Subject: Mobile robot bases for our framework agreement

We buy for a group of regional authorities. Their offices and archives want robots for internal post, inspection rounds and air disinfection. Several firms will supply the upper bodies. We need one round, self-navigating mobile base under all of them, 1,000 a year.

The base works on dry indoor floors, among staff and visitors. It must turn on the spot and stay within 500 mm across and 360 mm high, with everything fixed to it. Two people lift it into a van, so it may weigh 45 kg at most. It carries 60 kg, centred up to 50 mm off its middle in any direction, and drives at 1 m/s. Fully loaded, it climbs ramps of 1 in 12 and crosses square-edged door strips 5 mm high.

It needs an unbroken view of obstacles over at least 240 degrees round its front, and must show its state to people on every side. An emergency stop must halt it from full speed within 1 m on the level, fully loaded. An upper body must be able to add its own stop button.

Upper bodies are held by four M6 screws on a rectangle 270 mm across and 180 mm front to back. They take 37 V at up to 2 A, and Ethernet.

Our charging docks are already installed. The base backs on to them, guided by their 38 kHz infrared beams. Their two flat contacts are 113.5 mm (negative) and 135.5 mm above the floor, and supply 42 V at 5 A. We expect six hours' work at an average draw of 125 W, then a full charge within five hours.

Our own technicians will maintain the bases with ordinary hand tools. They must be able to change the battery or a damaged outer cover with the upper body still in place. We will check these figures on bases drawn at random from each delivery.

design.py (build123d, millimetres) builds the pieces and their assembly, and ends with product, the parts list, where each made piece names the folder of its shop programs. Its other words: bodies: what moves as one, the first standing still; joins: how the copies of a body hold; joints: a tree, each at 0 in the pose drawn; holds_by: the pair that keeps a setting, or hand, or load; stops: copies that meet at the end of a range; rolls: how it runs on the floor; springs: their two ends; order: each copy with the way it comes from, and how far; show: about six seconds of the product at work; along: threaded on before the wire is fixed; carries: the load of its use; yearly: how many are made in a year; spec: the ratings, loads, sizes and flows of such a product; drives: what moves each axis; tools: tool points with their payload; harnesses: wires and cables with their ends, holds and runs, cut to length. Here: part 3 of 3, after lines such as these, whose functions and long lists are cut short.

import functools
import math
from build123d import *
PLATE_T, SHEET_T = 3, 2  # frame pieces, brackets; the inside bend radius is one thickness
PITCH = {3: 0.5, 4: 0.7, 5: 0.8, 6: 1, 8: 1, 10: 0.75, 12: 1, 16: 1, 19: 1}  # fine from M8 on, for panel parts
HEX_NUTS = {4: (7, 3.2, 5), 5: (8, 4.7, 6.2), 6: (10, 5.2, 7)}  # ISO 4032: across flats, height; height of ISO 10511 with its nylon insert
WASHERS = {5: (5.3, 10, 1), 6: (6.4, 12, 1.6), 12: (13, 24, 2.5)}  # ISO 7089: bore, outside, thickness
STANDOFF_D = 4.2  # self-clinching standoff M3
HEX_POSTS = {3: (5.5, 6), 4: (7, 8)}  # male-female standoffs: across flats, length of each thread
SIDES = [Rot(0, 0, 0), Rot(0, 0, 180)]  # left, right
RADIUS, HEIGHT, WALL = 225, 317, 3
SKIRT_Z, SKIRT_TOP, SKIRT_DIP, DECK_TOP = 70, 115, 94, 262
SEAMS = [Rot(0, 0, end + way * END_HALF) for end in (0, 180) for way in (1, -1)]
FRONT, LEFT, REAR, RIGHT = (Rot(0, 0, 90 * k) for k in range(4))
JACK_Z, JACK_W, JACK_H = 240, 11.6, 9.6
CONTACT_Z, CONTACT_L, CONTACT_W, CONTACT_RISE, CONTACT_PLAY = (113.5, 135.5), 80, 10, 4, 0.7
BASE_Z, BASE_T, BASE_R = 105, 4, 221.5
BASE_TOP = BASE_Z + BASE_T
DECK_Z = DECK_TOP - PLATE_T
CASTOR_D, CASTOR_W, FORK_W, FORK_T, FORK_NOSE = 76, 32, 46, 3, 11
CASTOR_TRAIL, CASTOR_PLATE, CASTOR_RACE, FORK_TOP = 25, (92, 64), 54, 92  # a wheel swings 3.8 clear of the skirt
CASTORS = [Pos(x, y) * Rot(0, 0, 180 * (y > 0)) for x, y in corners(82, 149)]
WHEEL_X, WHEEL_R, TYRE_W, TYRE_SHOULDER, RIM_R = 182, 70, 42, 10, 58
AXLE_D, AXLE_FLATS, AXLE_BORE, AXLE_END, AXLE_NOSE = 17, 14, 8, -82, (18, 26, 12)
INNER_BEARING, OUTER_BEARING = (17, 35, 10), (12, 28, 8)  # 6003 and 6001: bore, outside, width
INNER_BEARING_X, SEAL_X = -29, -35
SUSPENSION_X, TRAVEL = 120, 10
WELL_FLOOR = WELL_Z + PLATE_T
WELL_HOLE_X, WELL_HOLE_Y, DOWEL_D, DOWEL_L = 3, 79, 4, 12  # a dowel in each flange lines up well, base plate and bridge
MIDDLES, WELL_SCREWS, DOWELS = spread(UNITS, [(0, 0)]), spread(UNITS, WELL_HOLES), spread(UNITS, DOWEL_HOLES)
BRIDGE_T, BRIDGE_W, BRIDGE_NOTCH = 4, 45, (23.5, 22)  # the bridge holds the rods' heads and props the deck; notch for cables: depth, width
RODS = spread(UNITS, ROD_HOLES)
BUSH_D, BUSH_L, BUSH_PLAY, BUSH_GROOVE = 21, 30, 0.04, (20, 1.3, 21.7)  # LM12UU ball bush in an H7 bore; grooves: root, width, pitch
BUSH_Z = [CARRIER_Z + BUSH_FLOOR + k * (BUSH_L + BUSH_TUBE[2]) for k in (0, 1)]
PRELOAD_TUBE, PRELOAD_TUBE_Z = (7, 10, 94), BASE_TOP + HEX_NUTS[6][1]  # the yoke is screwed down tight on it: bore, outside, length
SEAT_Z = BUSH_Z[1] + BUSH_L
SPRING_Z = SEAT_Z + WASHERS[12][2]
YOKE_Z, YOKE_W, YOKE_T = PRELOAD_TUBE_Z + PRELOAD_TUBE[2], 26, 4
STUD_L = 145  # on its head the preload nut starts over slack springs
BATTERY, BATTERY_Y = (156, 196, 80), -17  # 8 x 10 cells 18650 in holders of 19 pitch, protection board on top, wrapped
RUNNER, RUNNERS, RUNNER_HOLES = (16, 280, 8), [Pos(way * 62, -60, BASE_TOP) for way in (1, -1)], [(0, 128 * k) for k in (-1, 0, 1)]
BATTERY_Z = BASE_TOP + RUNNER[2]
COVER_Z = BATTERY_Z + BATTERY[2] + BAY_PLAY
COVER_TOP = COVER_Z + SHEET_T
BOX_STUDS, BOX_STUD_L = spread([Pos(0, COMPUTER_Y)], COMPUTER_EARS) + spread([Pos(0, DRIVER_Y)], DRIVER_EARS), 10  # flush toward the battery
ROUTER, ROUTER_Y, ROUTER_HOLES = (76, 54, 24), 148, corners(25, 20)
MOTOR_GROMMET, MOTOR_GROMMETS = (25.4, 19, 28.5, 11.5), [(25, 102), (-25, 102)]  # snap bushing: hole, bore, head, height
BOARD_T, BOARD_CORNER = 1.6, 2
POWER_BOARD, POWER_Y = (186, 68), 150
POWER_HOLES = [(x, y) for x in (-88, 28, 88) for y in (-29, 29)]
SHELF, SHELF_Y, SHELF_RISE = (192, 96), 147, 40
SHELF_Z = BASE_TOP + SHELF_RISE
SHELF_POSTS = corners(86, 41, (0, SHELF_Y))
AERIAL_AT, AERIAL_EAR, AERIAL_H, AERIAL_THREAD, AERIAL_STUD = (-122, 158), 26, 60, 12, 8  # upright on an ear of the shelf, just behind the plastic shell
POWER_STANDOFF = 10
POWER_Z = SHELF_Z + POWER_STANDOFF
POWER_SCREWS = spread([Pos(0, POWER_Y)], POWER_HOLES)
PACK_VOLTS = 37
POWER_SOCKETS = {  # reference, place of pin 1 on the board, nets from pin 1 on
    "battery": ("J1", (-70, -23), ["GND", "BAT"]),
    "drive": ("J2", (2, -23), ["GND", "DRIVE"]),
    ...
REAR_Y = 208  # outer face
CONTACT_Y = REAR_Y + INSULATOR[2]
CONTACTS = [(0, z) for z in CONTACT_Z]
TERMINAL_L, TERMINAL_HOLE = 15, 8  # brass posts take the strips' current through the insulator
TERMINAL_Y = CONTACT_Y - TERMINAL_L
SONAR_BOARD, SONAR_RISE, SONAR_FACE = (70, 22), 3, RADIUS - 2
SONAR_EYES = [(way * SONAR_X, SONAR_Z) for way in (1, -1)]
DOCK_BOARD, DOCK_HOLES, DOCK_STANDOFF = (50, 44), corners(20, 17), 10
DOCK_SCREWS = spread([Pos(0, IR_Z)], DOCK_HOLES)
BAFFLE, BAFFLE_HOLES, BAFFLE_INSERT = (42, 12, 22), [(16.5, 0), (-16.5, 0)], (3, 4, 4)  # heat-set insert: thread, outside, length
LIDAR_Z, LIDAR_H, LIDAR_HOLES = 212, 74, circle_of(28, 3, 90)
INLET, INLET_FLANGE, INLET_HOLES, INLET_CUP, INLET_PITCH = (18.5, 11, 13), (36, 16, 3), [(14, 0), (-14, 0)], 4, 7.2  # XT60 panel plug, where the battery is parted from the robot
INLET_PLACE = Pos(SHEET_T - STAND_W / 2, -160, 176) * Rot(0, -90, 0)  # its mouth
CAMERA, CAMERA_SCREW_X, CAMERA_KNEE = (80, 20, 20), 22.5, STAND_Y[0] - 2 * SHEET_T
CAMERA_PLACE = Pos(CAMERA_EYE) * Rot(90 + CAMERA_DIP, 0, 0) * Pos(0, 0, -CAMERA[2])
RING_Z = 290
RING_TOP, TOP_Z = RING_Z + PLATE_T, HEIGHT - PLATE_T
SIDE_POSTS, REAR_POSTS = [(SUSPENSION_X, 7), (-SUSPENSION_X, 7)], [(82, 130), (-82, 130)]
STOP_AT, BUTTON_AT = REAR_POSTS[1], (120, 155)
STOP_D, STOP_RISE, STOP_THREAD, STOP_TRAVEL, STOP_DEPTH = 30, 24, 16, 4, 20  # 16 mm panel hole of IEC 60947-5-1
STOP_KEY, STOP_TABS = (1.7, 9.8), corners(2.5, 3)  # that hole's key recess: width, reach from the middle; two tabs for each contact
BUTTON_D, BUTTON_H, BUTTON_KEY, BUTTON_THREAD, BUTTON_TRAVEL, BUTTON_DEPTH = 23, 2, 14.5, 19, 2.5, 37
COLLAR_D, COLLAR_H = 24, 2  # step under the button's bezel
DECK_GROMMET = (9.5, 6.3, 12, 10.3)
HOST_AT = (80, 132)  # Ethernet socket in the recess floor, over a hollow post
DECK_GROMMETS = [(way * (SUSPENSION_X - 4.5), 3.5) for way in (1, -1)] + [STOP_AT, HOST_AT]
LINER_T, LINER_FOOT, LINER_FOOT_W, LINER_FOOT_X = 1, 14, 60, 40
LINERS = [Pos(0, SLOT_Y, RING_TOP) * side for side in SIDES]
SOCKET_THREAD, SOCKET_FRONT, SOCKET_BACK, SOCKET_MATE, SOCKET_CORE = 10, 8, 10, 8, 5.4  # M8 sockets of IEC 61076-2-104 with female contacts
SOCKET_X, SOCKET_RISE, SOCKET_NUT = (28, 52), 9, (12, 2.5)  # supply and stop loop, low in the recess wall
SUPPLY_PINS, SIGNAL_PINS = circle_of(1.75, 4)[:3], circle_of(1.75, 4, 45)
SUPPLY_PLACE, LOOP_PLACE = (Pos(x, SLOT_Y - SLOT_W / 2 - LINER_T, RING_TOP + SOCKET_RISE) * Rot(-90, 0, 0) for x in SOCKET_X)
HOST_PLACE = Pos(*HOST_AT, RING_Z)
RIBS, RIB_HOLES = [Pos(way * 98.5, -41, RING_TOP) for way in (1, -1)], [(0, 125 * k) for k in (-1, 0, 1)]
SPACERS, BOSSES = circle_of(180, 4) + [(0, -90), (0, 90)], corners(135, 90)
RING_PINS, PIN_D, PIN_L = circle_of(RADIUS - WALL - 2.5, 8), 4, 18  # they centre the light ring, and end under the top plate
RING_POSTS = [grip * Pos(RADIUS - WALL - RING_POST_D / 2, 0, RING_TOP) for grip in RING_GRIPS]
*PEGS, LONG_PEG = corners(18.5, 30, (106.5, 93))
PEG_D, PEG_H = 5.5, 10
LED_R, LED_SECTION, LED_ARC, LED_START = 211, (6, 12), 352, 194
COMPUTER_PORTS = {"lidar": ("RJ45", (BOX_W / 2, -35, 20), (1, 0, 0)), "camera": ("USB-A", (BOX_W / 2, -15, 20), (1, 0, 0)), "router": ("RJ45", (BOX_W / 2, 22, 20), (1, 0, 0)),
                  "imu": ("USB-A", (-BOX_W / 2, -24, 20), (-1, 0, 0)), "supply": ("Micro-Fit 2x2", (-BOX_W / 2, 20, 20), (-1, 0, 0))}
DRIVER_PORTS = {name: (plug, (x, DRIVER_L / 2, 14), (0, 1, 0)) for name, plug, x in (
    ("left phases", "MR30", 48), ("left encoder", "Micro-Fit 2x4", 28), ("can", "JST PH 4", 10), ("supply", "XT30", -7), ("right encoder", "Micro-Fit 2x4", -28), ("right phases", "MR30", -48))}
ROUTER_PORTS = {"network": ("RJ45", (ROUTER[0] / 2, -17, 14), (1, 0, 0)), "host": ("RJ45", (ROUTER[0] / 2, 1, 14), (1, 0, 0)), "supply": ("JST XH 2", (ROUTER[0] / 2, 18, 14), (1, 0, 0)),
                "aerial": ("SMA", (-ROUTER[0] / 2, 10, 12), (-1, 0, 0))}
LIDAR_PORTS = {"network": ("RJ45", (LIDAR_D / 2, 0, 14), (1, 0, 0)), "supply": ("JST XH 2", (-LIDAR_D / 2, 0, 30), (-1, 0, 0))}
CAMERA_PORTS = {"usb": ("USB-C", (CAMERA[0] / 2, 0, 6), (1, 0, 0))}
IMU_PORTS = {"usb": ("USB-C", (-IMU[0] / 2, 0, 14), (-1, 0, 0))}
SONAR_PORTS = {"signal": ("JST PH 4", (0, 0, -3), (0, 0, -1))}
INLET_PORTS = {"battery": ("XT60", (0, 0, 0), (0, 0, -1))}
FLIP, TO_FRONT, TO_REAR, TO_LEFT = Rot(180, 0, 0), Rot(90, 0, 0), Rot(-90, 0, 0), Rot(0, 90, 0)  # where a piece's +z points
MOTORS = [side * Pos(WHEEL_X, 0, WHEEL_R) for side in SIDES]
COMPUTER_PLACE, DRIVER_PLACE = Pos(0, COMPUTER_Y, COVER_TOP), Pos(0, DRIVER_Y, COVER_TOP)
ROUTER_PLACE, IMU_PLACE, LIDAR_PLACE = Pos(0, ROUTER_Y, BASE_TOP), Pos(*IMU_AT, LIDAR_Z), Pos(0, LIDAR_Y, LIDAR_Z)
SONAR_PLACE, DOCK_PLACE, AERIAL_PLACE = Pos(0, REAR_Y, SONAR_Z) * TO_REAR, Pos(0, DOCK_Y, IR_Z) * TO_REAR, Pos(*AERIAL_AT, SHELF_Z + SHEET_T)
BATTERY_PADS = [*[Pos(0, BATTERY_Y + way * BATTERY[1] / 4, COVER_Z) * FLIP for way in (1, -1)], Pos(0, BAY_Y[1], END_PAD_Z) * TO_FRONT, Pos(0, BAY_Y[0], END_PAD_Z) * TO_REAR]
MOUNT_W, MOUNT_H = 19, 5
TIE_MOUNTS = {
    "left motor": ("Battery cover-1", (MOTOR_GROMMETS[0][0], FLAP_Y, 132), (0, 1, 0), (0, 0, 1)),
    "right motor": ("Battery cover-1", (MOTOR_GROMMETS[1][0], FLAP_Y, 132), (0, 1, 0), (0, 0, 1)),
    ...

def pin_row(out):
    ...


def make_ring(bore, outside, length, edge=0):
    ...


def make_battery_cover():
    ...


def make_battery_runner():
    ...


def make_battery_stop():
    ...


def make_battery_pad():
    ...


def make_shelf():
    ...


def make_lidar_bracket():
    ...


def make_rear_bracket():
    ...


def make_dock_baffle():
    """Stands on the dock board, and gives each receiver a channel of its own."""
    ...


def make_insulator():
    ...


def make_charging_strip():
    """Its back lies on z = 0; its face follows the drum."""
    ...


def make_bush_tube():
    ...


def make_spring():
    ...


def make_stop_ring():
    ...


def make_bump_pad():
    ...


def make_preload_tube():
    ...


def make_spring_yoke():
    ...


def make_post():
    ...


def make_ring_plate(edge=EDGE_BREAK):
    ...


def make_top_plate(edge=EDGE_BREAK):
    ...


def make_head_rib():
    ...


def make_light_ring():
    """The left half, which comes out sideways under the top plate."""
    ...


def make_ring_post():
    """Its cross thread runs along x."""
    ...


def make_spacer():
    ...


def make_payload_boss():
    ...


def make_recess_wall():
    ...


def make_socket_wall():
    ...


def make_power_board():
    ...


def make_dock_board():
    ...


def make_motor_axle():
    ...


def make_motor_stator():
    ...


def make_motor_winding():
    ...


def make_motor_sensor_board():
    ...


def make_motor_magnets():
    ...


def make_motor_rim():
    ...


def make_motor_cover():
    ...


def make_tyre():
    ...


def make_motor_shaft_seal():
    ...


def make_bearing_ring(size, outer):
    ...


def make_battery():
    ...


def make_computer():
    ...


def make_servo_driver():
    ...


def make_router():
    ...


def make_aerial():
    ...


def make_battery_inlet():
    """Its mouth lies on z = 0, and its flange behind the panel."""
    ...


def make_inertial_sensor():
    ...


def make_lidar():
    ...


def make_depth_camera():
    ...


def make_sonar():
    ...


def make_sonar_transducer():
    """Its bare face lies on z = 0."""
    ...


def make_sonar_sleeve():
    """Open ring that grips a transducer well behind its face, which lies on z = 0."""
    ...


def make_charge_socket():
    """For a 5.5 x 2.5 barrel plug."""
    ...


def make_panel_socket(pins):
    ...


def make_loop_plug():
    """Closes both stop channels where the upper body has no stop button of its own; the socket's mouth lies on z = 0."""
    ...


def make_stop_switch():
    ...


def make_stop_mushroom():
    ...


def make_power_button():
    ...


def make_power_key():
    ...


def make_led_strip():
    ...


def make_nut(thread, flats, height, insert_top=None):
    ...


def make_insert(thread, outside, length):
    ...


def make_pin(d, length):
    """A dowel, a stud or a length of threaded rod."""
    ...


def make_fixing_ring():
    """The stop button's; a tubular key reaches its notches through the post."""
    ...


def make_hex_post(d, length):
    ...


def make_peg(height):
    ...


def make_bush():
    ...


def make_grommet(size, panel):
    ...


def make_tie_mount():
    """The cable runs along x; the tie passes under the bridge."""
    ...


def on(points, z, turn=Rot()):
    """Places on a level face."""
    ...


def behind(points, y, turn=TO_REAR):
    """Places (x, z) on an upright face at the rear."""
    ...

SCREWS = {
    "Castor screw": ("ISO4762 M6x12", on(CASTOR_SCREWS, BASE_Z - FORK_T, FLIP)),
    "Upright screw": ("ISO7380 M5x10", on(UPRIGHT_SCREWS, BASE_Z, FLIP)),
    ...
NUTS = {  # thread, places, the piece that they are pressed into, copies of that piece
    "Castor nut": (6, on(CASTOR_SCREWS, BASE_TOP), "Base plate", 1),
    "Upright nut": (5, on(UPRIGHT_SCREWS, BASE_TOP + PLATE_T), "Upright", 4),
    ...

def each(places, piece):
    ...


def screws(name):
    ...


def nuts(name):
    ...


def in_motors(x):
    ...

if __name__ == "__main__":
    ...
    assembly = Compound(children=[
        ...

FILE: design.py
        *each(on(DOWELS, BASE_Z - PLATE_T), make_pin(DOWEL_D, DOWEL_L)),  # Dowel
        *each(on(RODS, WELL_FLOOR), make_stop_ring()),  # Stop ring
        *each(on(RODS, BUSH_Z[0]) + on(RODS, BUSH_Z[1]), make_bush()),  # Bush
        *each(on(RODS, BUSH_Z[0] + BUSH_L), make_bush_tube()),  # Bush tube
        *each(on(RODS, SEAT_Z), make_ring(*WASHERS[12])),  # Spring seat
        *each(on(RODS, SPRING_Z), make_spring()),  # Spring
        *each(on(MIDDLES, YOKE_Z), make_spring_yoke()),  # Spring yoke
        *each(on(MIDDLES, BASE_Z + STUD_L), make_pin(6, -STUD_L)),  # Preload stud
        *each(on(MIDDLES, BASE_TOP), make_nut(6, *HEX_NUTS[6][:2])),  # Stud nut
        *each(on(MIDDLES, PRELOAD_TUBE_Z), make_preload_tube()),  # Preload tube
        *each(on(MIDDLES, YOKE_Z + YOKE_T), make_ring(*WASHERS[6])),  # Preload washer
        *each(on(MIDDLES, YOKE_Z + YOKE_T + WASHERS[6][2]), make_nut(6, *HEX_NUTS[6])),  # Preload nut
        *each(on(MIDDLES, BASE_Z, LEFT * FLIP), make_bump_pad()),  # Bump pad
        *each(on(WELL_SCREWS, BASE_TOP + BRIDGE_T), make_nut(5, *HEX_NUTS[5])),  # Bridge nut
        *each(MOTORS, make_motor_axle()),  # Motor axle
        *each(MOTORS, make_motor_stator()),  # Motor stator
        *each(MOTORS, make_motor_winding()),  # Motor winding
        *each(MOTORS, make_motor_sensor_board()),  # Motor sensor board
        *each(MOTORS, make_motor_magnets()),  # Motor magnets
        *each(MOTORS, make_motor_rim()),  # Motor rim
        *each(MOTORS, make_motor_cover()),  # Motor cover
        *each(MOTORS, make_tyre()),  # Tyre
        *each(in_motors(INNER_BEARING_X), make_bearing_ring(INNER_BEARING, False)),  # Cover bearing inner ring
        *each(in_motors(INNER_BEARING_X), make_bearing_ring(INNER_BEARING, True)),  # Cover bearing outer ring
        *each(in_motors(AXLE_NOSE[0]), make_bearing_ring(OUTER_BEARING, False)),  # Rim bearing inner ring
        *each(in_motors(AXLE_NOSE[0]), make_bearing_ring(OUTER_BEARING, True)),  # Rim bearing outer ring
        *each(in_motors(INNER_BEARING_X + INNER_BEARING[2]), make_ring(36, 44, 2)),  # Encoder ring
        *each(in_motors(SEAL_X), make_motor_shaft_seal()),  # Motor shaft seal
        Pos(0, BATTERY_Y, BATTERY_Z) * make_battery(),  # Battery-1
        Pos() * make_battery_cover(),  # Battery cover-1
        *each(RUNNERS, make_battery_runner()),  # Battery runner
        Pos() * make_battery_stop(),  # Battery stop-1
        *each(BATTERY_PADS, make_battery_pad()),  # Battery pad
        INLET_PLACE * make_battery_inlet(),  # Battery inlet-1
        *each(on(BOX_STUDS, COVER_Z), make_pin(4, BOX_STUD_L)),  # Box stud
        *each(on(BOX_STUDS, COVER_TOP + SHEET_T), make_nut(4, *HEX_NUTS[4])),  # Box nut
        COMPUTER_PLACE * make_computer(),  # Computer-1
        DRIVER_PLACE * make_servo_driver(),  # Servo driver-1
        ROUTER_PLACE * make_router(),  # Router-1
        AERIAL_PLACE * make_aerial(),  # Aerial-1
        Pos(*AERIAL_AT, SHELF_Z) * FLIP * make_nut(AERIAL_THREAD, 15, 3),  # Aerial nut-1
        IMU_PLACE * make_inertial_sensor(),  # Inertial sensor-1
        Pos() * make_lidar_bracket(),  # Lidar bracket-1
        LIDAR_PLACE * make_lidar(),  # Lidar-1
        CAMERA_PLACE * make_depth_camera(),  # Depth camera-1
        *each(on(SHELF_POSTS, BASE_TOP), make_hex_post(4, SHELF_RISE)),  # Shelf post
        Pos() * make_shelf(),  # Shelf-1
        *each(on(POWER_SCREWS, SHELF_Z), make_ring(3, STANDOFF_D, POWER_STANDOFF)),  # Power board standoff
        Pos(0, POWER_Y, POWER_Z) * make_power_board(),  # Power board-1
        Pos() * make_rear_bracket(),  # Rear bracket-1
        Pos() * make_insulator(),  # Insulator-1
        *each(behind(CONTACTS, CONTACT_Y), make_charging_strip()),  # Charging strip
        *each(behind(CONTACTS, CONTACT_Y, TO_FRONT), make_hex_post(3, TERMINAL_L)),  # Terminal post
        *each(behind(DOCK_SCREWS, REAR_Y, TO_FRONT), make_ring(3, STANDOFF_D, DOCK_STANDOFF)),  # Dock board standoff
        DOCK_PLACE * Pos(0, 0, -BOARD_T) * make_dock_board(),  # Dock board-1
        DOCK_PLACE * make_dock_baffle(),  # Dock baffle-1
        *each([DOCK_PLACE * Pos(*hole) * FLIP for hole in BAFFLE_HOLES], make_insert(*BAFFLE_INSERT)),  # Baffle insert
        SONAR_PLACE * make_sonar(),  # Sonar-1
        *each(behind(SONAR_EYES, SONAR_FACE), make_sonar_transducer()),  # Sonar transducer
        *each(behind(SONAR_EYES, SONAR_FACE), make_sonar_sleeve()),  # Sonar sleeve
        Pos(0, REAR_Y, JACK_Z) * TO_REAR * make_charge_socket(),  # Charge socket-1
        *each(on(SIDE_POSTS + REAR_POSTS, DECK_TOP), make_post()),  # Post
        Pos() * make_ring_plate(),  # Ring plate-1
        *each([Pos(0, 0, RING_TOP) * side for side in SIDES], make_light_ring()),  # Light ring
        *each(RING_POSTS, make_ring_post()),  # Ring post
        Pos() * make_top_plate(),  # Top plate-1
        *each(RIBS, make_head_rib()),  # Head rib
        *each(on(SPACERS, RING_TOP), make_spacer()),  # Spacer
        *each(on(BOSSES, RING_TOP), make_payload_boss()),  # Payload boss
        *each(on(RING_PINS, RING_Z), make_ring(2.4, PIN_D, PIN_L, 0.4)),  # Ring pin
        LINERS[0] * make_socket_wall(),  # Socket wall-1
        LINERS[1] * make_recess_wall(),  # Recess wall-1
        Pos(0, 0, RING_TOP) * Rot(0, 0, LED_START) * make_led_strip(),  # LED strip-1
        *each(on(PEGS, HEIGHT), make_peg(PEG_H)),  # Peg
        Pos(*LONG_PEG, RING_TOP) * make_peg(HEIGHT + PEG_H - RING_TOP),  # Long peg-1
        SUPPLY_PLACE * make_panel_socket(SUPPLY_PINS),  # Payload socket-1
        LOOP_PLACE * make_panel_socket(SIGNAL_PINS),  # Loop socket-1
        LOOP_PLACE * Pos(0, 0, SOCKET_FRONT) * make_loop_plug(),  # Loop plug-1
        HOST_PLACE * make_panel_socket(SIGNAL_PINS),  # Host socket-1
        *each([SUPPLY_PLACE * Pos(0, 0, LINER_T), LOOP_PLACE * Pos(0, 0, LINER_T), HOST_PLACE * Pos(0, 0, PLATE_T)], make_nut(SOCKET_THREAD, *SOCKET_NUT)),  # Payload socket nut
        Pos(*STOP_AT, RING_TOP) * make_stop_switch(),  # Stop switch-1
        Pos(*STOP_AT, RING_TOP) * make_stop_mushroom(),  # Stop mushroom-1
        Pos(*STOP_AT, RING_Z) * FLIP * make_fixing_ring(),  # Stop switch nut-1
        Pos(*BUTTON_AT, DECK_TOP) * make_power_button(),  # Power button-1
        Pos(*BUTTON_AT, DECK_TOP + COLLAR_H) * make_power_key(),  # Power key-1
        Pos(*BUTTON_AT, DECK_Z) * FLIP * make_nut(BUTTON_THREAD, 22, 3),  # Power button nut-1
        *each(on(MOTOR_GROMMETS, BASE_TOP), make_grommet(MOTOR_GROMMET, BASE_T)),  # Motor grommet
        *each(on(DECK_GROMMETS, DECK_TOP), make_grommet(DECK_GROMMET, PLATE_T)),  # Deck grommet

        *each([Plane(foot, along, facing).location for _, foot, facing, along in TIE_MOUNTS.values()], make_tie_mount()),  # Tie mount
        *nuts("Castor nut"),  # Castor nut
        *nuts("Upright nut"),  # Upright nut
        *nuts("Deck nut"),  # Deck nut
        *nuts("Lug nut"),  # Lug nut
        *nuts("Rear bracket nut"),  # Rear bracket nut
        *nuts("Panel nut"),  # Panel nut
        *screws("Castor screw"),  # Castor screw
        *screws("Upright screw"),  # Upright screw
        *screws("Clamp screw"),  # Clamp screw
        *screws("Rod foot screw"),  # Rod foot screw
        *screws("Well screw"),  # Well screw
        *screws("Bridge screw"),  # Bridge screw
        *screws("Runner screw"),  # Runner screw
        *screws("Battery stop screw"),  # Battery stop screw
        *screws("Inlet screw"),  # Inlet screw
        *screws("Baffle screw"),  # Baffle screw
        *screws("Rib screw"),  # Rib screw
        *screws("Ring post screw"),  # Ring post screw
        *screws("Light screw"),  # Light screw
        *screws("Cover screw"),  # Cover screw
        *screws("Router screw"),  # Router screw
        *screws("Sensor screw"),  # Sensor screw
        *screws("Lidar screw"),  # Lidar screw
        *screws("Camera screw"),  # Camera screw
        *screws("Lidar bracket screw"),  # Lidar bracket screw
        *screws("Rear bracket screw"),  # Rear bracket screw
        *screws("Contact screw"),  # Contact screw
        *screws("Terminal screw"),  # Terminal screw
        *screws("Lug screw"),  # Lug screw
        *screws("Insulator screw"),  # Insulator screw
        *screws("Sonar screw"),  # Sonar screw
        *screws("Socket screw"),  # Socket screw
        *screws("Dock board screw"),  # Dock board screw
        *screws("Shelf screw"),  # Shelf screw
        *screws("Power board screw"),  # Power board screw
        *screws("Post foot screw"),  # Post foot screw
        *screws("Post head screw"),  # Post head screw
        *screws("Deck screw"),  # Deck screw
        *screws("Spacer screw"),  # Spacer screw
        *screws("Boss screw"),  # Boss screw
        *screws("Wall screw"),  # Wall screw
        *screws("Top screw"),  # Top screw
        *screws("Skirt screw"),  # Skirt screw
        *screws("Shell screw"),  # Shell screw
    ])


# Wiring
#   rail     source                                        loads, and the harness that reaches them
#   PACK     battery, 37 V (42 V full), fuse F1 15 A       Battery lead and Battery feed; charged at 5 A through diodes and F2 7 A by Dock contacts or Charge socket, both sensed
#   DRIVE    PACK through relays K1 and K2 in series       servo driver 8 A, 15 A peak (Drive supply); it feeds each motor, its encoder and thermistor (Left motor, Right motor)
#   VIN      PACK through F3 5 A and transistor Q4         12 V converter 1 A; payload 2 A behind F4 2.5 A (Payload); the deck's button works Q4's gate (Power button)
#   +12V     converter U1, 3 A                             computer 1.3 A and lidar 0.35 A (Navigation supply), router 0.25 A, LED strip 0.5 A (Light)
#   STOP     +12V through F5 0.35 A and the stop loop      coils of K1 and K2 0.1 A (Stop loop, Payload); while K1's coil is on, the driver's enable input (Drive bus)
#   +5V      converter U2, 1 A                             sonar (Sonar); camera and inertial sensor take theirs from the computer's USB
#   +3V3     regulator U3                                  controller, CAN (Drive bus), dock receivers (Beacon)
# K1 closes first and charges the driver through 47 ohms across K2, which can't close until the driver is 84% charged. One contact of the stop button lies in the coils' feed and one in their
# return; both channels run on through the loop socket, where an upper body that covers the button brings its own. Either channel opens K1 and K2, disables the driver and clears a latch,
# which keeps them so until the controller starts anew. The controller reads each channel, and after a stop that opened only one it doesn't start.
# Whenever K1 is off (a stop, a reset, a fault, no supply at all), its rest contact turns on a transistor that lays 0.94 ohms across the driver, and the motors brake through its diodes.
# No contact carries that current, and the one changeover keeps pack and brake apart. The computer stays on, and the base can be pushed slowly.
# An upper body talks to the computer by Ethernet (Host data); the drives' bus stays inside.

def board_end(name, **more):
    return {"board": "Power board-1", "ref": POWER_SOCKETS[name][0], **more}


def unit_end(copy, by, at, out, row=(1, 0, 0), **more):
    return {"on": copy, "by": by, "at": list(at), "out": list(out), "row": list(row), **more}


def port(unit, name, **more):
    place, ports = UNIT_PORTS[unit]
    plug, at, out = ports[name]
    mouth = Plane(place * Plane(at, pin_row(out), out).location)
    return unit_end(f"{unit}-1", plug, mouth.origin, mouth.z_dir, mouth.x_dir, **more)


def tie(name, bundle):
    _, foot, facing, along = TIE_MOUNTS[name]
    return {"tie": f"Tie mount-{list(TIE_MOUNTS).index(name) + 1}", "at": list(Vector(foot) + Vector(facing) * (MOUNT_H + bundle / 2)), "along": list(Vector(along).normalized())}


def leads(socket, size, colours, amps, near="board", far="unit"):
    """Wires from a socket of the power board, pin for pin."""
    used = [(pin, net) for pin, net in enumerate(POWER_SOCKETS[socket][2], 1) if net]
    return [[net, f"{near}.{pin}", f"{far}.{k}", f"{size} {colour}", load] for k, ((pin, net), colour, load) in enumerate(zip(used, colours.split(), amps), 1)]


def board_harness(name, laid, socket, unit, via, wires, holds=None, cover="twisted", **plug):
    return {"name": name, "after": laid, "ends": {"board": board_end(socket, **plug), "unit": unit}, "holds": holds or {},
            "runs": [{"via": ["board", *via, "unit"], **({"cover": cover} if cover else {})}], "wires": leads(socket, *wires)}


def patch_cable(name, kind, socket, unit, via, holds=None):
    return {"name": name, "after": SENSORS_IN, "ends": {"computer": port("Computer", socket, keyed="labels"), "unit": unit}, "holds": holds or {},
            "runs": [["computer", *via, "unit"]], "cables": [{"kind": kind, "d": 3.8, "from": "computer", "to": "unit", "amps": 0.5}]}


def motor_harness(k, side, way):
    x, y = MOTOR_GROMMETS[k - 1]
    held, tail = tie(f"{side} motor", 7), 40
    phases = [("U", "yellow"), ("V", "green"), ("W", "blue")]
    signals = [("+5V", "red"), ("0V", "black"), ("A", "white"), ("B", "grey"), ("HALL_U", "orange"), ("HALL_V", "violet"), ("HALL_W", "brown"), ("NTC", "pink")]
    cores = [(net, f"{colour} 0.75 mm2", 5) for net, colour in phases] + [(net, colour, 0.05) for net, colour in signals]
    return {"name": f"{side.title()} motor", "after": "Box nut-1",
            "ends": {"motor": unit_end(f"Motor axle-{k}", "lead", (way * (WHEEL_X + AXLE_END), 0, WHEEL_R), (-way, 0, 0), (0, 1, 0)),
                     "jacket": {"by": "strip", "at": list(Vector(held["at"]) + Vector(0, 0, tail)), "along": [0, 0, 1]},
                     "phases": port("Servo driver", f"{side} phases", keyed="length"), "encoder": port("Servo driver", f"{side} encoder", keyed="length")},
            "holds": {"tie": held},
            "runs": [["motor", 178, [way * 54, 18, 72], [x + way * 6, 66, 76], [x, y - 4, BASE_Z], "tie", tail, "jacket"],
                     ["jacket", 66, [way * 44, 104, 206], "phases"], ["jacket", 60, [way * 26, 101, 206], "encoder"]],
            "cables": [{"kind": "11x0.14 flex motor cable", "d": 7, "from": "motor", "to": "jacket", "cores": [[net, str(n), str(n), *rest] for n, (net, *rest) in enumerate(cores, 1)]}],
            "wires": [[net, f"jacket.{n}", f"phases.{n}", f"0.75 mm2 {colour}", 5] for n, (net, colour) in enumerate(phases, 1)]
            + [[net, f"jacket.{n + len(phases)}", f"encoder.{n}", f"0.14 mm2 {colour}", 0.05] for n, (net, colour) in enumerate(signals, 1)]}


def up_side_post(k):
    """The way from under the deck through a bridge's notch, a grommet and a post on to the ring plate."""
    x, y = DECK_GROMMETS[k]
    return [[x - math.copysign(14, x), y + 6, DECK_Z - 16], [x, y, DECK_Z - 3], [x, y, DECK_TOP + 8], [x, y + 2, RING_TOP]]


def cups(copy, place, pins, depth=SOCKET_BACK, by="solder"):
    """The terminals behind a panel part."""
    return unit_end(copy, by, (place * Pos(0, 0, -depth)).position, -place.z_axis.direction, place.x_axis.direction,
                    pins={str(k): list((place * Pos(x, y, -depth)).position) for k, (x, y) in enumerate(pins, 1)})


UNIT_PORTS = {"Computer": (COMPUTER_PLACE, COMPUTER_PORTS), "Servo driver": (DRIVER_PLACE, DRIVER_PORTS), "Router": (ROUTER_PLACE, ROUTER_PORTS), "Lidar": (LIDAR_PLACE, LIDAR_PORTS),
              "Depth camera": (CAMERA_PLACE, CAMERA_PORTS), "Inertial sensor": (IMU_PLACE, IMU_PORTS), "Sonar": (SONAR_PLACE, SONAR_PORTS), "Battery inlet": (INLET_PLACE, INLET_PORTS)}
LED_END = Rot(0, 0, LED_START) * Pos(LED_R, 0, RING_TOP + LED_SECTION[1] / 2)
BOARD_IN, SENSORS_IN, HEAD_BUILT, HEAD_ON = "Power board screw-1", "Lidar bracket screw-1", "Post foot screw-1", "Bridge screw-1"
HARNESSES = [
    motor_harness(1, "left", 1),
    motor_harness(2, "right", -1),
    board_harness("Drive supply", BOARD_IN, "drive", port("Servo driver", "supply"), [76, [-3, 116, 214]], ("AWG16 silicone", "black red", (8, 8)), cover=None),
    board_harness("Drive bus", BOARD_IN, "can", port("Servo driver", "can"), [98, [34, 120, 204], [12, 104, 217]], ("AWG26", "red black green yellow", (0.05,) * 4)),
    board_harness("Router supply", BOARD_IN, "router", port("Router", "supply"), [148, [96, 167, 184], [108, 168, 160], [90, 166, 125]], ("AWG22", "red black", (0.25, 0.25))),
    board_harness("Sonar", BOARD_IN, "sonar", port("Sonar", "signal"), [55, [41, 188, 184], "tie", 102, [33, 199, 112], [20, 194, 93], [6, 191, 88]],
                  ("AWG26", "red yellow white black", (0.02,) * 4), {"tie": tie("sonar", 2.6)}),
    board_harness("Beacon", BOARD_IN, "beacon", {"board": "Dock board-1", "ref": "J1"}, [60, [-1, 170, 200]], ("AWG26", "red black white yellow green", (0.01,) * 5), cover=None),
    board_harness("Charge socket", BOARD_IN, "jack", unit_end("Charge socket-1", "solder", (0, REAR_Y - 6, JACK_Z), (0, -1, 0), pitch=5),
                  [94, [-28, 176, 214], [-6, 182, 238]], ("AWG18 silicone", "red black", (5, 5))),
    {"name": "Dock contacts", "after": BOARD_IN,
     "ends": {"board": board_end("dock"),
              **{name: unit_end(f"Terminal screw-{k}", "ring M3", (0, TERMINAL_Y, z), (-1, 0, 0), (0, -1, 0), after="Terminal screw-1") for name, k, z in zip(("minus", "plus"), (1, 2), CONTACT_Z)}},
     "holds": {"tie": tie("contacts", 4.4)},
     "runs": [["board", 66, [-46, 188, 194], "tie"], ["tie", 44, [-33, 199, 139], "plus"], ["tie", 66, [-37, 199, 120], "minus"]],
     "wires": [["DOCK", "board.1", "plus.1", "AWG18 silicone red", 5], ["GND", "board.2", "minus.1", "AWG18 silicone black", 5]]},
    {"name": "Aerial", "after": BOARD_IN,
     "ends": {"aerial": unit_end("Aerial-1", "lead", (AERIAL_PLACE * Pos(0, 0, -AERIAL_STUD)).position, (0, 0, -1)), "router": port("Router", "aerial")},
     "runs": [["aerial", 90, [-108, 158, 119], "router"]], "cables": [{"kind": "coax", "d": 1.8, "from": "aerial", "to": "router", "amps": 0.01}]},
    {"name": "Battery feed", "after": SENSORS_IN,
     "ends": {"board": board_end("battery"), "unit": cups("Battery inlet-1", INLET_PLACE * FLIP, [(way * INLET_PITCH / 2, 0) for way in (-1, 1)], INLET[2] + INLET_CUP)},
     "holds": {name: tie(f"battery {name}", 7.4) for name in ("rear", "middle", "front")},
     "runs": [["board", 125, [-68, 114, 206], [-76, 102, 182], [-88, 86, 168], "rear", 67, "middle", 77, "front", 128, [-98, -108, 168], [-126, -134, 174], [-122, -158, 176], "unit"]],
     "wires": leads("battery", "AWG14 silicone", "black red", (11, 11))},
    {"name": "Navigation supply", "after": SENSORS_IN,
     "ends": {"board": board_end("computer"), "lidar out": board_end("lidar"), "computer": port("Computer", "supply"), "lidar": port("Lidar", "supply")},
     "holds": {"rear": tie("supply rear", 4.8), "middle": tie("supply middle", 4.8), "front": tie("supply front", 3)},
     "runs": [["board", 88, [-88, 120, 198], "rear"], ["lidar out", 108, [-93, 142, 194], [-95, 110, 196], "rear"], ["rear", 67, "middle"],
              ["middle", 76, [-91, -22, 198], [-84, -34, 222], "computer"], ["middle", 77, "front", 128, [-92, -104, 204], [-84, -126, 240], [-62, -145, 243], "lidar"]],
     "wires": leads("computer", "AWG22", "red black white green", (1.3, 1.3, 0.01, 0.01), far="computer") + leads("lidar", "AWG22", "orange black", (0.35, 0.35), "lidar out", "lidar")},
    patch_cable("Camera data", "USB cable", "camera", port("Depth camera", "usb"), [105, [104, -86, 212], [96, -116, 196], "tie", 112, [94, -168, 202], [88, -190, 232]],
                {"tie": tie("camera", 3.8)}),
    patch_cable("Inertial data", "USB cable", "imu", port("Inertial sensor", "usb"), [125, [-114, -88, 223], [-130, -124, 225]]),
    patch_cable("Lidar data", "slim Cat6 patch cable", "lidar", port("Lidar", "network"), [112, [106, -104, 228], [96, -140, 229]]),
    patch_cable("Router data", "slim Cat6 patch cable", "router", port("Router", "network"), [135, [99, -16, 214], [90, 22, 178], "tie", 125, [92, 92, 160], [104, 116, 136], [84, 131, 124]],
                {"tie": tie("network rear", 3.8)}),
    board_harness("Power button", "Power button nut-1", "button", unit_end("Power button-1", "solder", (BUTTON_AT[0] - 2.4, BUTTON_AT[1], DECK_TOP - BUTTON_DEPTH), (0, 0, -1), pitch=4.75),
                  [90, [88, 160, 202], [112, 166, 200]], ("AWG22", "black orange", (0.01, 0.01)), after=HEAD_ON),
    board_harness("Stop loop", HEAD_BUILT, "stop", cups("Stop switch-1", Pos(*STOP_AT, RING_TOP), STOP_TABS, STOP_DEPTH, "lead"),
                  [125, [-82, 156, 210], [*STOP_AT, DECK_Z - 8]], ("AWG24", "red yellow blue white", (0.1,) * 4), cover=None, after=HEAD_ON, fitted_in_place=True),
    board_harness("Light", HEAD_BUILT, "light", unit_end("LED strip-1", "lead", LED_END.position, -LED_END.y_axis.direction, (0, 0, 1)),
                  [155, [-94, 146, 214], [-90, 90, 246], "deck", 158, *up_side_post(1), [-134, 0, 302], "top", 70, [-200, -30, 299]], ("AWG22", "red blue", (0.5, 0.5)),
                  {"deck": tie("light deck", 3.2), "top": tie("light top", 3.2)}, after=HEAD_ON, fitted_in_place=True),
    {"name": "Payload", "after": HEAD_BUILT,
     "ends": {"board": board_end("payload", after=HEAD_ON), "supply": cups("Payload socket-1", SUPPLY_PLACE, SUPPLY_PINS), "loop": cups("Loop socket-1", LOOP_PLACE, SIGNAL_PINS)},
     "holds": {"deck": tie("payload deck", 4.4), "top": tie("payload top", 4.4)},
     "runs": [{"via": ["board", 140, [76, 120, 215], [86, 86, 248], "deck", 195, *up_side_post(0), [120, 24, 305], [112, 47, 304], "top"], "cover": "twisted"},
              ["top", 84, [40, 56, 302], "supply"], ["top", 62, [56, 60, 302], "loop"]],
     "wires": [[net, f"board.{pin}", end, f"AWG24 {colour}", amps] for pin, (net, (end, colour, amps)) in enumerate(zip(POWER_SOCKETS["payload"][2], (
         ("supply.1", "red", 2), ("supply.3", "black", 2), ("loop.1", "yellow", 0.1), ("loop.2", "orange", 0.1), ("loop.3", "white", 0.1), ("loop.4", "grey", 0.1))), 1)]},
    {"name": "Host data", "after": HEAD_BUILT,
     "ends": {"socket": unit_end("Host socket-1", "lead", (*HOST_AT, RING_Z - SOCKET_BACK), (0, 0, -1)), "router": port("Router", "host", after=HEAD_ON, fitted_in_place=True, keyed="labels")},
     "runs": [["socket", 205, [*HOST_AT, DECK_Z - 12], [104, 138, 200], [114, 146, 155], [92, 149, 124], "router"]],
     "cables": [{"kind": "slim Cat6 patch cable", "d": 3.8, "from": "socket", "to": "router", "amps": 0.1}]},
    {"name": "Battery lead", "after": "Battery stop screw-1",
     "ends": {"pack": unit_end("Battery-1", "lead", (-20, BATTERY_Y - BATTERY[1] / 2, BATTERY_Z + 70), (0, -1, 0), (0, 0, 1), pitch=5), "inlet": port("Battery inlet", "battery")},
     "runs": [["pack", 90, [-24, -152, 182], "inlet"]], "wires": leads("battery", "AWG14 silicone", "black red", (11, 11), "inlet", "pack")},
]


# Product

def made(name, material, finish, *threads):
    entry = {"folder": name.lower().replace(" ", "_"), "material": material, "finish": finish}
    return {name: entry | ({"threads": list(threads)} if threads else {})}


def bought(name, what, material, finish, grams, *threads, **more):
    entry = {"bought": what, "material": material, "finish": finish, "grams": grams, **more}
    return {name: entry | ({"threads": list(threads)} if threads else {})}


def thread(d, start, end, at=(0, 0), male=False):
    return {"male": male, "d": d, "pitch": PITCH[d], "from": [*at, start], "to": [*at, end]}


def hex_post(name, d, length, grams):
    flats, stud = HEX_POSTS[d]
    what = f"male-female hexagon standoff M{d} x {length} + {stud}, {flats} across flats, brass"
    return bought(name, what, "brass", "brass", grams, thread(d, 0, -stud, male=True), thread(d, length, length - stud))


def panel_socket(name, coding, volts):
    return bought(name, SOCKET.format(coding, volts), "brass", "nickel", 5.8, thread(SOCKET_THREAD, 0, SOCKET_FRONT, male=True), thread(SOCKET_MATE, 1, SOCKET_FRONT))


def copies(name, count, batch=1):
    """The names of the first count copies, or of a later batch of as many."""
    return [f"{name}-{(batch - 1) * count + k + 1}" for k in range(count)]


def put(names, way, travel=40):
    return {"put": [names] if isinstance(names, str) else names, "from": list(way), "travel": travel}


def fasten(name, count=None, batch=1):
    """The step that drives screws or presses nuts, each from the side of its head."""
    places = (SCREWS | NUTS)[name][1]
    count = count or len(places)
    return put(copies(name, count, batch), places[(batch - 1) * count].z_axis.direction, 25)


def group(name, first, *steps):
    return {"group": name, "steps": [{"put": [first]}, *steps]}


def mounts_on(host):
    return [put(f"Tie mount-{k}", facing, 10) for k, (piece, _, facing, _) in enumerate(TIE_MOUNTS.values(), 1) if piece == host]


def outward(place):
    return -place.y_axis.direction


ABOVE, BELOW, AHEAD, ASTERN = (0, 0, 1), (0, 0, -1), (0, -1, 0), (0, 1, 0)
STEEL, SHEET, ALUMINIUM = "mild steel S235", "steel DC01", "aluminium 6061-T6"
BLACK, ANODISED, WHITE, GREY = "#1d1d1f paint", "#1d1d1f anodised", "#f4f4f4 plastic", "#858e95 plastic"
MOTOR = "hub servo motor 5.5 inch, 36 V 150 W input, 5 N m, 160 rpm, with 4096-count encoder, Hall switches and thermistor, IP65"
CASTOR = "swivel castor 3 inch, top plate 92 x 64, 76 x 32 polyurethane, double ball race, 80 kg"
STOP = "short one-piece emergency stop button 16 mm, 30 mm head, 20 deep, keyed, twist release, 2 NC, 5 A, with leads"
BUTTON = "panel push button 19 mm, latching, flush, 5 A"
SOCKET = "circular connector M8 {}, panel, rear mount, {} V, 3 A, female contacts"
SONAR = "ultrasonic ranging module 40 kHz, 5 V, two transducers in open silicone sleeves"
MOTOR_FIXED = {  # material, finish, grams
    "Motor axle": ("steel", "steel", 140), "Motor stator": ("electrical steel", "steel", 640), "Motor winding": ("copper", "copper", 360),
    "Motor sensor board": ("FR4", "green plastic", 10), "Cover bearing inner ring": ("bearing steel", "steel", 14), "Rim bearing inner ring": ("bearing steel", "steel", 7)}
MOTOR_TURNING = {
    "Motor magnets": ("steel", "nickel", 300), "Motor rim": ("aluminium", BLACK, 350), "Motor cover": ("aluminium", BLACK, 130), "Tyre": ("rubber", "black rubber", 220),
    "Cover bearing outer ring": ("bearing steel", "steel", 26), "Rim bearing outer ring": ("bearing steel", "steel", 15), "Encoder ring": ("ferrite", "dark grey plastic", 5),
    "Motor shaft seal": ("rubber NBR", "black rubber", 5)}
DRIVE_SIDES = list(enumerate(("left", "right"), 1))
CASTOR_NAMES = list(enumerate(("front left", "rear left", "front right", "rear right"), 1))


def drive_steps(k, side):
    return [
        group(f"{side} drive", f"Carrier-{k}", put(copies("Bush", 2, k), ABOVE, 100), put(copies("Bush tube", 2, k), ABOVE, 70), put(copies("Bush", 2, k + 2), ABOVE),
              put(copies("Spring seat", 2, k), ABOVE), put([f"{name}-{k}" for name in MOTOR_FIXED | MOTOR_TURNING], BELOW, 160), put(f"Axle cap-{k}", BELOW), fasten("Clamp screw", 4, k),
              put(copies("Guide rod", 2, k), ABOVE, 120), put(copies("Stop ring", 2, k), BELOW), put(f"Motor well-{k}", BELOW, 120),
              put(copies("Rod washer", 2, k), BELOW), fasten("Rod foot screw", 2, k)),
        put(f"@{side} drive", BELOW, 270), fasten("Well screw", 4, k),
        put(f"Preload stud-{k}", ABOVE, 160), put(f"Stud nut-{k}", ABOVE, 160), put(f"Preload tube-{k}", ABOVE, 160),
        put(copies("Spring", 2, k), ABOVE, 130), put(f"Spring yoke-{k}", ABOVE, 50), put(f"Preload washer-{k}", ABOVE),  # the springs are slack until the nut is run down
        put(f"Preload nut-{k}", ABOVE), put(f"Spring bridge-{k}", ABOVE, 160), put(copies("Bridge nut", 4, k), ABOVE),
    ]


SKIRTS = [("Front skirt-1", FRONT, range(1, 5)), ("Side skirt-1", LEFT, range(9, 11)), ("Rear skirt-1", REAR, range(5, 9)), ("Side skirt-2", RIGHT, range(11, 13))]  # with the numbers of their nuts


def skirt_steps(k, skirt, place, held):
    return [group(f"skirt {k}", skirt, put([f"Skirt nut-{n}" for n in held], BELOW)), put(f"@skirt {k}", outward(place), 100)]


def swivels(front, rear):
    return {f"{name} swivel": (front if "front" in name else rear) * (1 if "left" in name else -1) for _, name in CASTOR_NAMES}


ORDER = [
    {"put": ["Base plate-1"]},
    fasten("Castor nut"), put(copies("Motor grommet", 2), ABOVE), put(copies("Dowel", 4), ABOVE), put(copies("Bump pad", 2), BELOW),
    put(copies("Battery runner", 2), ABOVE), fasten("Runner screw"),
    *[put([f"Castor {part}-{k}" for part in ("plate", "fork", "wheel")], BELOW) for k, _ in CASTOR_NAMES],
    fasten("Castor screw"),
    *[step for k in range(1, 5) for step in (group(f"upright {k}", f"Upright-{k}", fasten("Upright nut", 2, k), fasten("Deck nut", 1, k)), put(f"@upright {k}", ABOVE), fasten("Upright screw", 2, k))],
    *[step for k, side in DRIVE_SIDES for step in drive_steps(k, side)],
    group("battery cover", "Battery cover-1", put(copies("Box stud", 8), BELOW, 110), put(copies("Battery pad", 2), BELOW, 100), put("Battery pad-3", AHEAD, 200), *mounts_on("Battery cover-1")),
    put("@battery cover", ABOVE, 160), fasten("Cover screw"),
    put(["Computer-1", "Servo driver-1"], ABOVE, 80), put(copies("Box nut", 8), ABOVE),
    group("contacts", "Insulator-1", put(copies("Charging strip", 2), ASTERN), fasten("Contact screw"), put(copies("Terminal post", 2), AHEAD)),
    group("dock receiver", "Dock baffle-1", put(copies("Baffle insert", 2), AHEAD), put("Dock board-1", AHEAD), fasten("Baffle screw")),
    group("rear panel", "Rear bracket-1", fasten("Rear bracket nut"), fasten("Panel nut"), put(copies("Dock board standoff", 4), ASTERN),
          put("@contacts", ASTERN), fasten("Insulator screw"), fasten("Terminal screw"),
          put("@dock receiver", AHEAD), fasten("Dock board screw"), put(["Sonar-1", *copies("Sonar transducer", 2), *copies("Sonar sleeve", 2)], ASTERN), fasten("Sonar screw"),
          put("Charge socket-1", ASTERN), fasten("Socket screw"), *mounts_on("Rear bracket-1")),
    put("@rear panel", ASTERN, 60), fasten("Rear bracket screw"),
    put("Router-1", ABOVE, 160), fasten("Router screw"),
    put(copies("Shelf post", 4), ABOVE),
    group("shelf", "Shelf-1", fasten("Lug nut"), put(copies("Power board standoff", len(POWER_HOLES)), BELOW), put("Aerial-1", ABOVE), put("Aerial nut-1", BELOW)),
    put("@shelf", ABOVE, 120), fasten("Lug screw"), fasten("Shelf screw"), put("Power board-1", ABOVE, 110), fasten("Power board screw"),
    group("sensors", "Lidar bracket-1", put("Depth camera-1", CAMERA_PLACE.z_axis.direction), fasten("Camera screw"), put("Lidar-1", ABOVE), fasten("Lidar screw"),
          put("Inertial sensor-1", ABOVE), fasten("Sensor screw"), put("Battery inlet-1", INLET_PLACE.z_axis.direction), fasten("Inlet screw"), *mounts_on("Lidar bracket-1")),
    put("@sensors", ABOVE, 160), fasten("Lidar bracket screw"),
    group("deck", "Deck-1", put(copies("Deck grommet", len(DECK_GROMMETS)), ABOVE), put(["Power button-1", "Power key-1"], ABOVE, 50), put("Power button nut-1", BELOW, 50), *mounts_on("Deck-1")),
    group("socket wall", "Socket wall-1", put(["Payload socket-1", "Loop socket-1"], AHEAD), put(copies("Payload socket nut", 2), ASTERN, 20), put("Loop plug-1", ASTERN, 20)),
    group("head", "Ring plate-1", put(copies("Ring pin", 8), ABOVE), put(copies("Spacer", 6), ABOVE), fasten("Spacer screw"),
          put(copies("Payload boss", 4), ABOVE), fasten("Boss screw"), put(copies("Head rib", 2), ABOVE), fasten("Rib screw"),
          put(copies("Ring post", 4), ABOVE), fasten("Ring post screw"),
          put("Host socket-1", BELOW), put("Payload socket nut-3", ABOVE), put(copies("Post", 4), BELOW), fasten("Post head screw"),
          put(["Stop switch-1", "Stop mushroom-1"], ABOVE), put("Stop switch nut-1", BELOW), put("Long peg-1", ABOVE),
          put("@socket wall", ABOVE), put("Recess wall-1", ABOVE), fasten("Wall screw"), put("LED strip-1", ABOVE), *mounts_on("Ring plate-1"),
          put("@deck", BELOW), fasten("Post foot screw")),
    put("@head", ABOVE, 80), put(copies("Deck screw", 4), ABOVE, 70), put(copies("Bridge screw", 2), ABOVE, 70),
    put("Top plate-1", ABOVE), fasten("Top screw"), put(copies("Peg", 3), ABOVE),
    *[step for k, way in ((1, 1), (2, -1)) for step in (put(f"Light ring-{k}", (way, 0, 0), 240), fasten("Light screw", 1, 2 * k - 1), fasten("Light screw", 1, 2 * k))],
    *[step for k, skirt in enumerate(SKIRTS, 1) for step in skirt_steps(k, *skirt)],
    *[{"put": [f"Skirt screw-{n}" for n in held], "path": [[0, 0, 25], list(outward(place) * 100)]} for _, place, held in SKIRTS],  # in over the skirt, then down
    put("Battery-1", AHEAD, 310),  # last, so that it is changed with only the front shell off
    group("battery stop", "Battery stop-1", put("Battery pad-4", ASTERN)), {"put": ["@battery stop"], "path": [[0, 0, 10], [0, -120, 0]]}, fasten("Battery stop screw"),
    group("front cover", "Front shell-1", put("Camera window-1", AHEAD)),
    group("rear cover", "Rear shell-1", put("Dock window-1", ASTERN)),
    *[put(name, outward(place), 100) for name, place in zip(("@front cover", "Side shell-1", "@rear cover", "Side shell-2"), (FRONT, LEFT, REAR, RIGHT))],
    *[step for k, seam in enumerate(SEAMS, 1) for step in (fasten("Shell screw", 4, k), put(f"Seam strip-{k}", outward(seam)))],
]

product = {
    "name": "Round autonomous mobile robot base, 450 mm",
    "yearly": 1000,
    "pieces": {
        **made("Base plate", STEEL, BLACK), **made("Upright", STEEL, BLACK), **made("Deck", STEEL, BLACK),
        **made("Ring plate", STEEL, BLACK), **made("Top plate", STEEL, BLACK), **made("Motor well", STEEL, BLACK), **made("Spring bridge", STEEL, BLACK),
        **made("Battery cover", SHEET, "zinc steel"), **made("Shelf", SHEET, "zinc steel"), **made("Lidar bracket", SHEET, BLACK), **made("Rear bracket", SHEET, BLACK),
        **made("Recess wall", SHEET, BLACK), **made("Socket wall", SHEET, BLACK),
        **made("Spring yoke", STEEL, "zinc steel"), **made("Skirt nut", STEEL, "zinc steel"), **made("Head rib", STEEL, "zinc steel"), **made("Battery stop", STEEL, "zinc steel"),
        **made("Front shell", "ABS", WHITE), **made("Rear shell", "ABS", WHITE), **made("Side shell", "ABS", WHITE), **made("Seam strip", "ABS", WHITE),
        **made("Front skirt", "ABS", GREY), **made("Rear skirt", "ABS", GREY), **made("Side skirt", "ABS", GREY),
        **made("Camera window", "acrylic", "#1a1a1a plastic"), **made("Dock window", "acrylic", "#3c3c3c plastic"),  # both pass infrared
        **made("Light ring", "acrylic", "#b0f4fc plastic"),
        **made("Carrier", ALUMINIUM, ANODISED), **made("Axle cap", ALUMINIUM, ANODISED), **made("Post", ALUMINIUM, ANODISED),
        **made("Ring post", ALUMINIUM, "aluminium"), **made("Bush tube", ALUMINIUM, "aluminium"), **made("Preload tube", ALUMINIUM, "aluminium"), **made("Spacer", ALUMINIUM, "aluminium"), **made("Payload boss", ALUMINIUM, ANODISED),
        **made("Guide rod", "hardened shaft steel", "steel"), **made("Spring", "spring steel", "blackened steel"),
        **made("Stop ring", "rubber NBR", "black rubber"), **made("Bump pad", "rubber NBR", "black rubber"), **made("Battery pad", "foam", "black foam"),
        **made("Battery runner", "acetal (POM)", "black plastic"), **made("Dock baffle", "PA12", "black plastic"),
        **made("Insulator", "acetal (POM)", "black plastic"), **made("Charging strip", "brass C360", "copper"),
        **made("Power board", "FR4", "green plastic"), **made("Dock board", "FR4", "green plastic"),
        **{name: bought(name, MOTOR, *kind)[name] for name, kind in (MOTOR_FIXED | MOTOR_TURNING).items()},
        **bought("Castor plate", CASTOR, "steel", BLACK, 180), **bought("Castor fork", CASTOR, "steel", BLACK, 210), **bought("Castor wheel", CASTOR, "polyurethane", "black plastic", 120),
        **bought("Battery", "lithium-ion battery pack 10S8P, 37 V 28 Ah, with 30 A protection board (BMS), thermistor and XT60 lead", "PVC", "#1f5fc0 plastic", 4540),
        **bought("Computer", "fanless navigation computer, 12 V 15 W", "aluminium", BLACK, 480),
        **bought("Servo driver", "two-channel hub servo driver, 24 to 48 V, 2 x 15 A, CANopen, with enable input", "aluminium", "aluminium", 330),
        **bought("Router", "Wi-Fi router with two Ethernet ports and an aerial socket, 12 V 3 W", "aluminium", "dark grey paint", 130, *[thread(3, 0, 5, at) for at in ROUTER_HOLES]),
        **bought("Aerial", "Wi-Fi stub aerial 2.4 and 5 GHz, M12 stud, with coaxial lead and SMA plug", "ABS", "black plastic", 18, thread(AERIAL_THREAD, 0, -AERIAL_STUD, male=True)),
        **bought("Aerial nut", "thin hexagon nut M12 x 1, supplied with the aerial", "brass", "nickel", 2, thread(AERIAL_THREAD, 0, 3)),
        **bought("Battery inlet", "XT60 panel connector with flange, 60 V 30 A", "PA6", "yellow plastic", 6),
        **bought("Inertial sensor", "six-axis inertial sensor, USB 5 V", "aluminium", "aluminium", 45),
        **bought("Lidar", "time-of-flight lidar 905 nm, 20 m, Ethernet, 12 V 4 W", "aluminium", "#101012 plastic", 280, *[thread(3, 0, 7, at) for at in LIDAR_HOLES]),
        **bought("Depth camera", "infrared depth camera, USB 5 V 2 W", "aluminium", "dark grey paint", 45, *[thread(3, 0, 7, (way * CAMERA_SCREW_X, 0)) for way in (1, -1)]),
        **bought("Sonar", SONAR, "FR4", "green plastic", 6), **bought("Sonar transducer", SONAR, "aluminium", "#d8dad8 paint", 4), **bought("Sonar sleeve", SONAR, "silicone", "#e8e8e8 plastic", 3),
        **bought("Charge socket", "DC barrel socket 5.5 x 2.5, flange mount, 48 V 5 A", "PA6", "#dcdcdc plastic", 5),
        **bought("LED strip", "side-emitting silicone LED strip 6 x 12, ice blue, 1.3 m, 12 V 6 W, self-adhesive", "silicone", "#b0f4fc plastic", 110),
        **bought("Stop switch", STOP, "PA6", "black plastic", 10, thread(STOP_THREAD, 0, -9, male=True)), **bought("Stop mushroom", STOP, "PA6", "#c0141e plastic", 6),
        **bought("Stop switch nut", "notched ring nut M16 x 1, supplied with the stop button", "PA6", "grey plastic", 0.5, thread(STOP_THREAD, 0, 4)),
        **bought("Power button", BUTTON, "stainless steel 304", "stainless steel", 22, thread(BUTTON_THREAD, 0, -16, male=True)),
        **bought("Power key", BUTTON, "stainless steel 304", "stainless steel", 3.6),
        **bought("Power button nut", "thin hexagon nut M19 x 1, supplied with the push button", "brass", "nickel", 4, thread(BUTTON_THREAD, 0, 3)),
        **panel_socket("Payload socket", "A, 3 pins", 60), **panel_socket("Loop socket", "A, 4 pins", 30), **panel_socket("Host socket", "D, 4 pins, with Ethernet lead", 30),
        **bought("Payload socket nut", "thin hexagon nut M10 x 0.75, supplied with the M8 socket", "brass", "nickel", 1, thread(SOCKET_THREAD, 0, SOCKET_NUT[1])),
        **bought("Loop plug", "bridging plug M8 A, 4 pins, 1 to 2 and 3 to 4", "PA6", "black plastic", 3, thread(SOCKET_MATE, 0, 2 - SOCKET_FRONT, male=True)),
        **bought("Bush", "linear ball bush 12 x 21 x 30, standard, 410 N", "bearing steel", "steel", 32),
        **bought("Ring pin", f"slotted spring pin ISO 8752 {PIN_D} x {PIN_L}", "spring steel", "blackened steel", 1.1),
        **hex_post("Shelf post", 4, SHELF_RISE, 14), **hex_post("Terminal post", 3, TERMINAL_L, 3.3),
        **bought("Peg", "round male-female standoff M3 x 10 + 6, black", "steel", "blackened steel", 2, thread(3, 0, -6, male=True)),
        **bought("Long peg", "round male-female standoff M3 x 34 + 6, black", "steel", "blackened steel", 6, thread(3, 0, -6, male=True)),
        **bought("Motor grommet", "nylon snap bushing for a 25.4 mm hole, 19 bore, 4 mm panel", "PA6", "black plastic", 1.5, flexible=True),
        **bought("Deck grommet", "nylon snap bushing for a 9.5 mm hole, 6.3 bore, 3 mm panel", "PA6", "black plastic", 0.4, flexible=True),
        **bought("Tie mount", "self-adhesive cable tie mount 19 x 19", "PA6", "black plastic", 1),
        **{name: {"bought": size} for name, size in (
            ("Dowel", f"ISO2338 {DOWEL_D}x{DOWEL_L}"), ("Rod washer", "ISO7089 M5"), ("Spring seat", "ISO7089 M12"), ("Preload stud", f"ROD M6x{STUD_L}"), ("Stud nut", "ISO4032 M6"),
            ("Preload washer", "ISO7089 M6"), ("Preload nut", "ISO7040 M6"), ("Bridge nut", "ISO7040 M5"), ("Box stud", f"STUD M4x{BOX_STUD_L}"), ("Box nut", "ISO10511 M4"),
            ("Baffle insert", "INSERT M3x4"))},
        "Power board standoff": {"bought": f"STANDOFF M3x{POWER_STANDOFF}"},
        "Dock board standoff": {"bought": f"STANDOFF M3x{DOCK_STANDOFF}"},
        **{name: {"bought": f"CLINCH M{d}"} for name, (d, *_) in NUTS.items()},
        **{name: {"bought": size, "finish": "blackened steel"} for name, (size, _) in SCREWS.items()},
    },

    "bodies": {
        "chassis": ["Base plate-1"],
        **{f"{side} carrier": [f"Carrier-{k}", f"Axle cap-{k}", *copies("Clamp screw", 4, k), *copies("Bush", 2, k), *copies("Bush", 2, k + 2),
                               *copies("Bush tube", 2, k), *copies("Spring seat", 2, k), *[f"{name}-{k}" for name in MOTOR_FIXED]] for k, side in DRIVE_SIDES},
        **{f"{side} wheel": [f"{name}-{k}" for name in MOTOR_TURNING] for k, side in DRIVE_SIDES},
        **{f"{name} fork": [f"Castor fork-{k}"] for k, name in CASTOR_NAMES},
        **{f"{name} castor": [f"Castor wheel-{k}"] for k, name in CASTOR_NAMES},
        "stop button": ["Stop mushroom-1"],
        "power key": ["Power key-1"],
    },
    "joins": [
        *[[f"{name}-{k + 1}", f"{host}-{k * hosts // len(places) + 1}", "press"] for name, (_, places, host, hosts) in NUTS.items() for k in range(len(places))],
        *[[name, "Shelf-1", "press"] for name in copies("Power board standoff", len(POWER_HOLES))],
        *[[name, "Rear bracket-1", "press"] for name in copies("Dock board standoff", 4)],
        *[[name, "Dock baffle-1", "press"] for name in copies("Baffle insert", 2)],
        *[[name, "Ring plate-1", "press"] for name in copies("Ring pin", 8)],
        *[[name, "Base plate-1", "press"] for name in copies("Dowel", 4)],
        *[[name, "Battery cover-1", "press"] for name in copies("Box stud", 8)],
        *[[f"Seam strip-{k}", f"Upright-{k}", "snap"] for k in range(1, 5)],
        *[[name, "Base plate-1", "snap"] for name in copies("Motor grommet", 2)],
        *[[name, "Deck-1", "snap"] for name in copies("Deck grommet", len(DECK_GROMMETS))],
        *[[name, "Base plate-1", "glue"] for name in copies("Bump pad", 2)],
        *[[f"Skirt nut-{n}", skirt, "glue"] for skirt, _, held in SKIRTS for n in held],
        *[[name, "Battery cover-1", "glue"] for name in copies("Battery pad", 3)], ["Battery pad-4", "Battery stop-1", "glue"],
        *[[f"Tie mount-{k}", host, "glue"] for k, (host, *_) in enumerate(TIE_MOUNTS.values(), 1)],
        ["Camera window-1", "Front shell-1", "glue"], ["Dock window-1", "Rear shell-1", "glue"], ["LED strip-1", "Ring plate-1", "glue"],  # foam pads, mounts and LED strip stick by their own adhesive backs
    ],
    "joints": [
        *[{"name": f"{side} suspension", "type": "slide", "on": "chassis", "moves": f"{side} carrier", "at": [*MIDDLES[k - 1], WHEEL_R], "axis": [0, 0, 1], "range": [-TRAVEL, TRAVEL]} for k, side in DRIVE_SIDES],
        *[{"name": f"{side} wheel", "type": "hinge", "on": f"{side} carrier", "moves": f"{side} wheel", "at": list(MOTORS[k - 1].position), "axis": [1, 0, 0]} for k, side in DRIVE_SIDES],
        *[{"name": f"{name} swivel", "type": "hinge", "on": "chassis", "moves": f"{name} fork", "at": list((CASTORS[k - 1] * Pos(0, 0, FORK_TOP)).position), "axis": [0, 0, 1]} for k, name in CASTOR_NAMES],
        *[{"name": f"{name} castor", "type": "hinge", "on": f"{name} fork", "moves": f"{name} castor", "at": list((CASTORS[k - 1] * Pos(0, -CASTOR_TRAIL, CASTOR_D / 2)).position), "axis": [1, 0, 0]} for k, name in CASTOR_NAMES],
        {"name": "stop button", "type": "slide", "on": "chassis", "moves": "stop button", "at": [*STOP_AT, RING_TOP + STOP_RISE], "axis": [0, 0, -1], "range": [0, STOP_TRAVEL], "holds_by": ["Stop switch-1", "Stop mushroom-1"]},
        {"name": "power key", "type": "slide", "on": "chassis", "moves": "power key", "at": [*BUTTON_AT, DECK_TOP], "axis": [0, 0, -1], "range": [0, BUTTON_TRAVEL], "holds_by": ["Power button-1", "Power key-1"]},
    ],
    "stops": [
        *[{"joint": f"{side} suspension", "at": TRAVEL, "between": [f"Carrier-{k}", f"Bump pad-{k}"]} for k, side in DRIVE_SIDES],
        *[{"joint": f"{side} suspension", "at": -TRAVEL, "between": [f"Carrier-{k}", f"Stop ring-{2 * k}"]} for k, side in DRIVE_SIDES],
    ],
    "springs": [{"copy": f"Spring-{k}", "from": ["left carrier" if x > 0 else "right carrier", [x, y, SPRING_Z]], "to": ["chassis", [x, y, YOKE_Z]]} for k, (x, y) in enumerate(RODS, 1)],
    "drives": [{"joint": f"{side} wheel", "by": [f"Motor stator-{k}", f"Motor magnets-{k}"], "rated": 5, "peak": 15, "speed": 960, "brake": False} for k, side in DRIVE_SIDES],
    "rolls": {"along": list(AHEAD), "wheels": [[f"{side} wheel", f"Tyre-{k}"] for k, side in DRIVE_SIDES] + [[f"{name} castor", f"Castor wheel-{k}"] for k, name in CASTOR_NAMES]},
    "tools": [{"on": "Top plate-1", "at": [0, 0, HEIGHT], "payload_kg": 60}],
    "carries": [{"on": ["Top plate-1"], "newtons": 600}],
    "harnesses": HARNESSES,
    "order": ORDER,
    "show": [
        {"move": {"power key": BUTTON_TRAVEL}, "seconds": 0.2},
        {"light": True, "seconds": 0.3},
        {"move": {"roll": 160, **swivels(180, 0)}, "seconds": 1.2},
        {"move": {"roll": 260, "left suspension": TRAVEL}, "seconds": 0.5},
        {"move": {"roll": 360, "left suspension": 0, "right suspension": TRAVEL}, "seconds": 0.5},
        {"move": {"roll": 450, "right suspension": 0}, "seconds": 0.6},
        {"move": {"roll": 290, **swivels(0, 180)}, "seconds": 1.2},
        {"move": {"roll": 0}, "seconds": 1.4},
        {"move": {"stop button": STOP_TRAVEL}, "seconds": 0.2},
    ],
    "spec": {"size": [2 * RADIUS, 2 * RADIUS + CONTACT_RISE, HEIGHT + PEG_H], "grams": 38000, "volts": PACK_VOLTS, "watts": 125, "run_hours": 6},
}
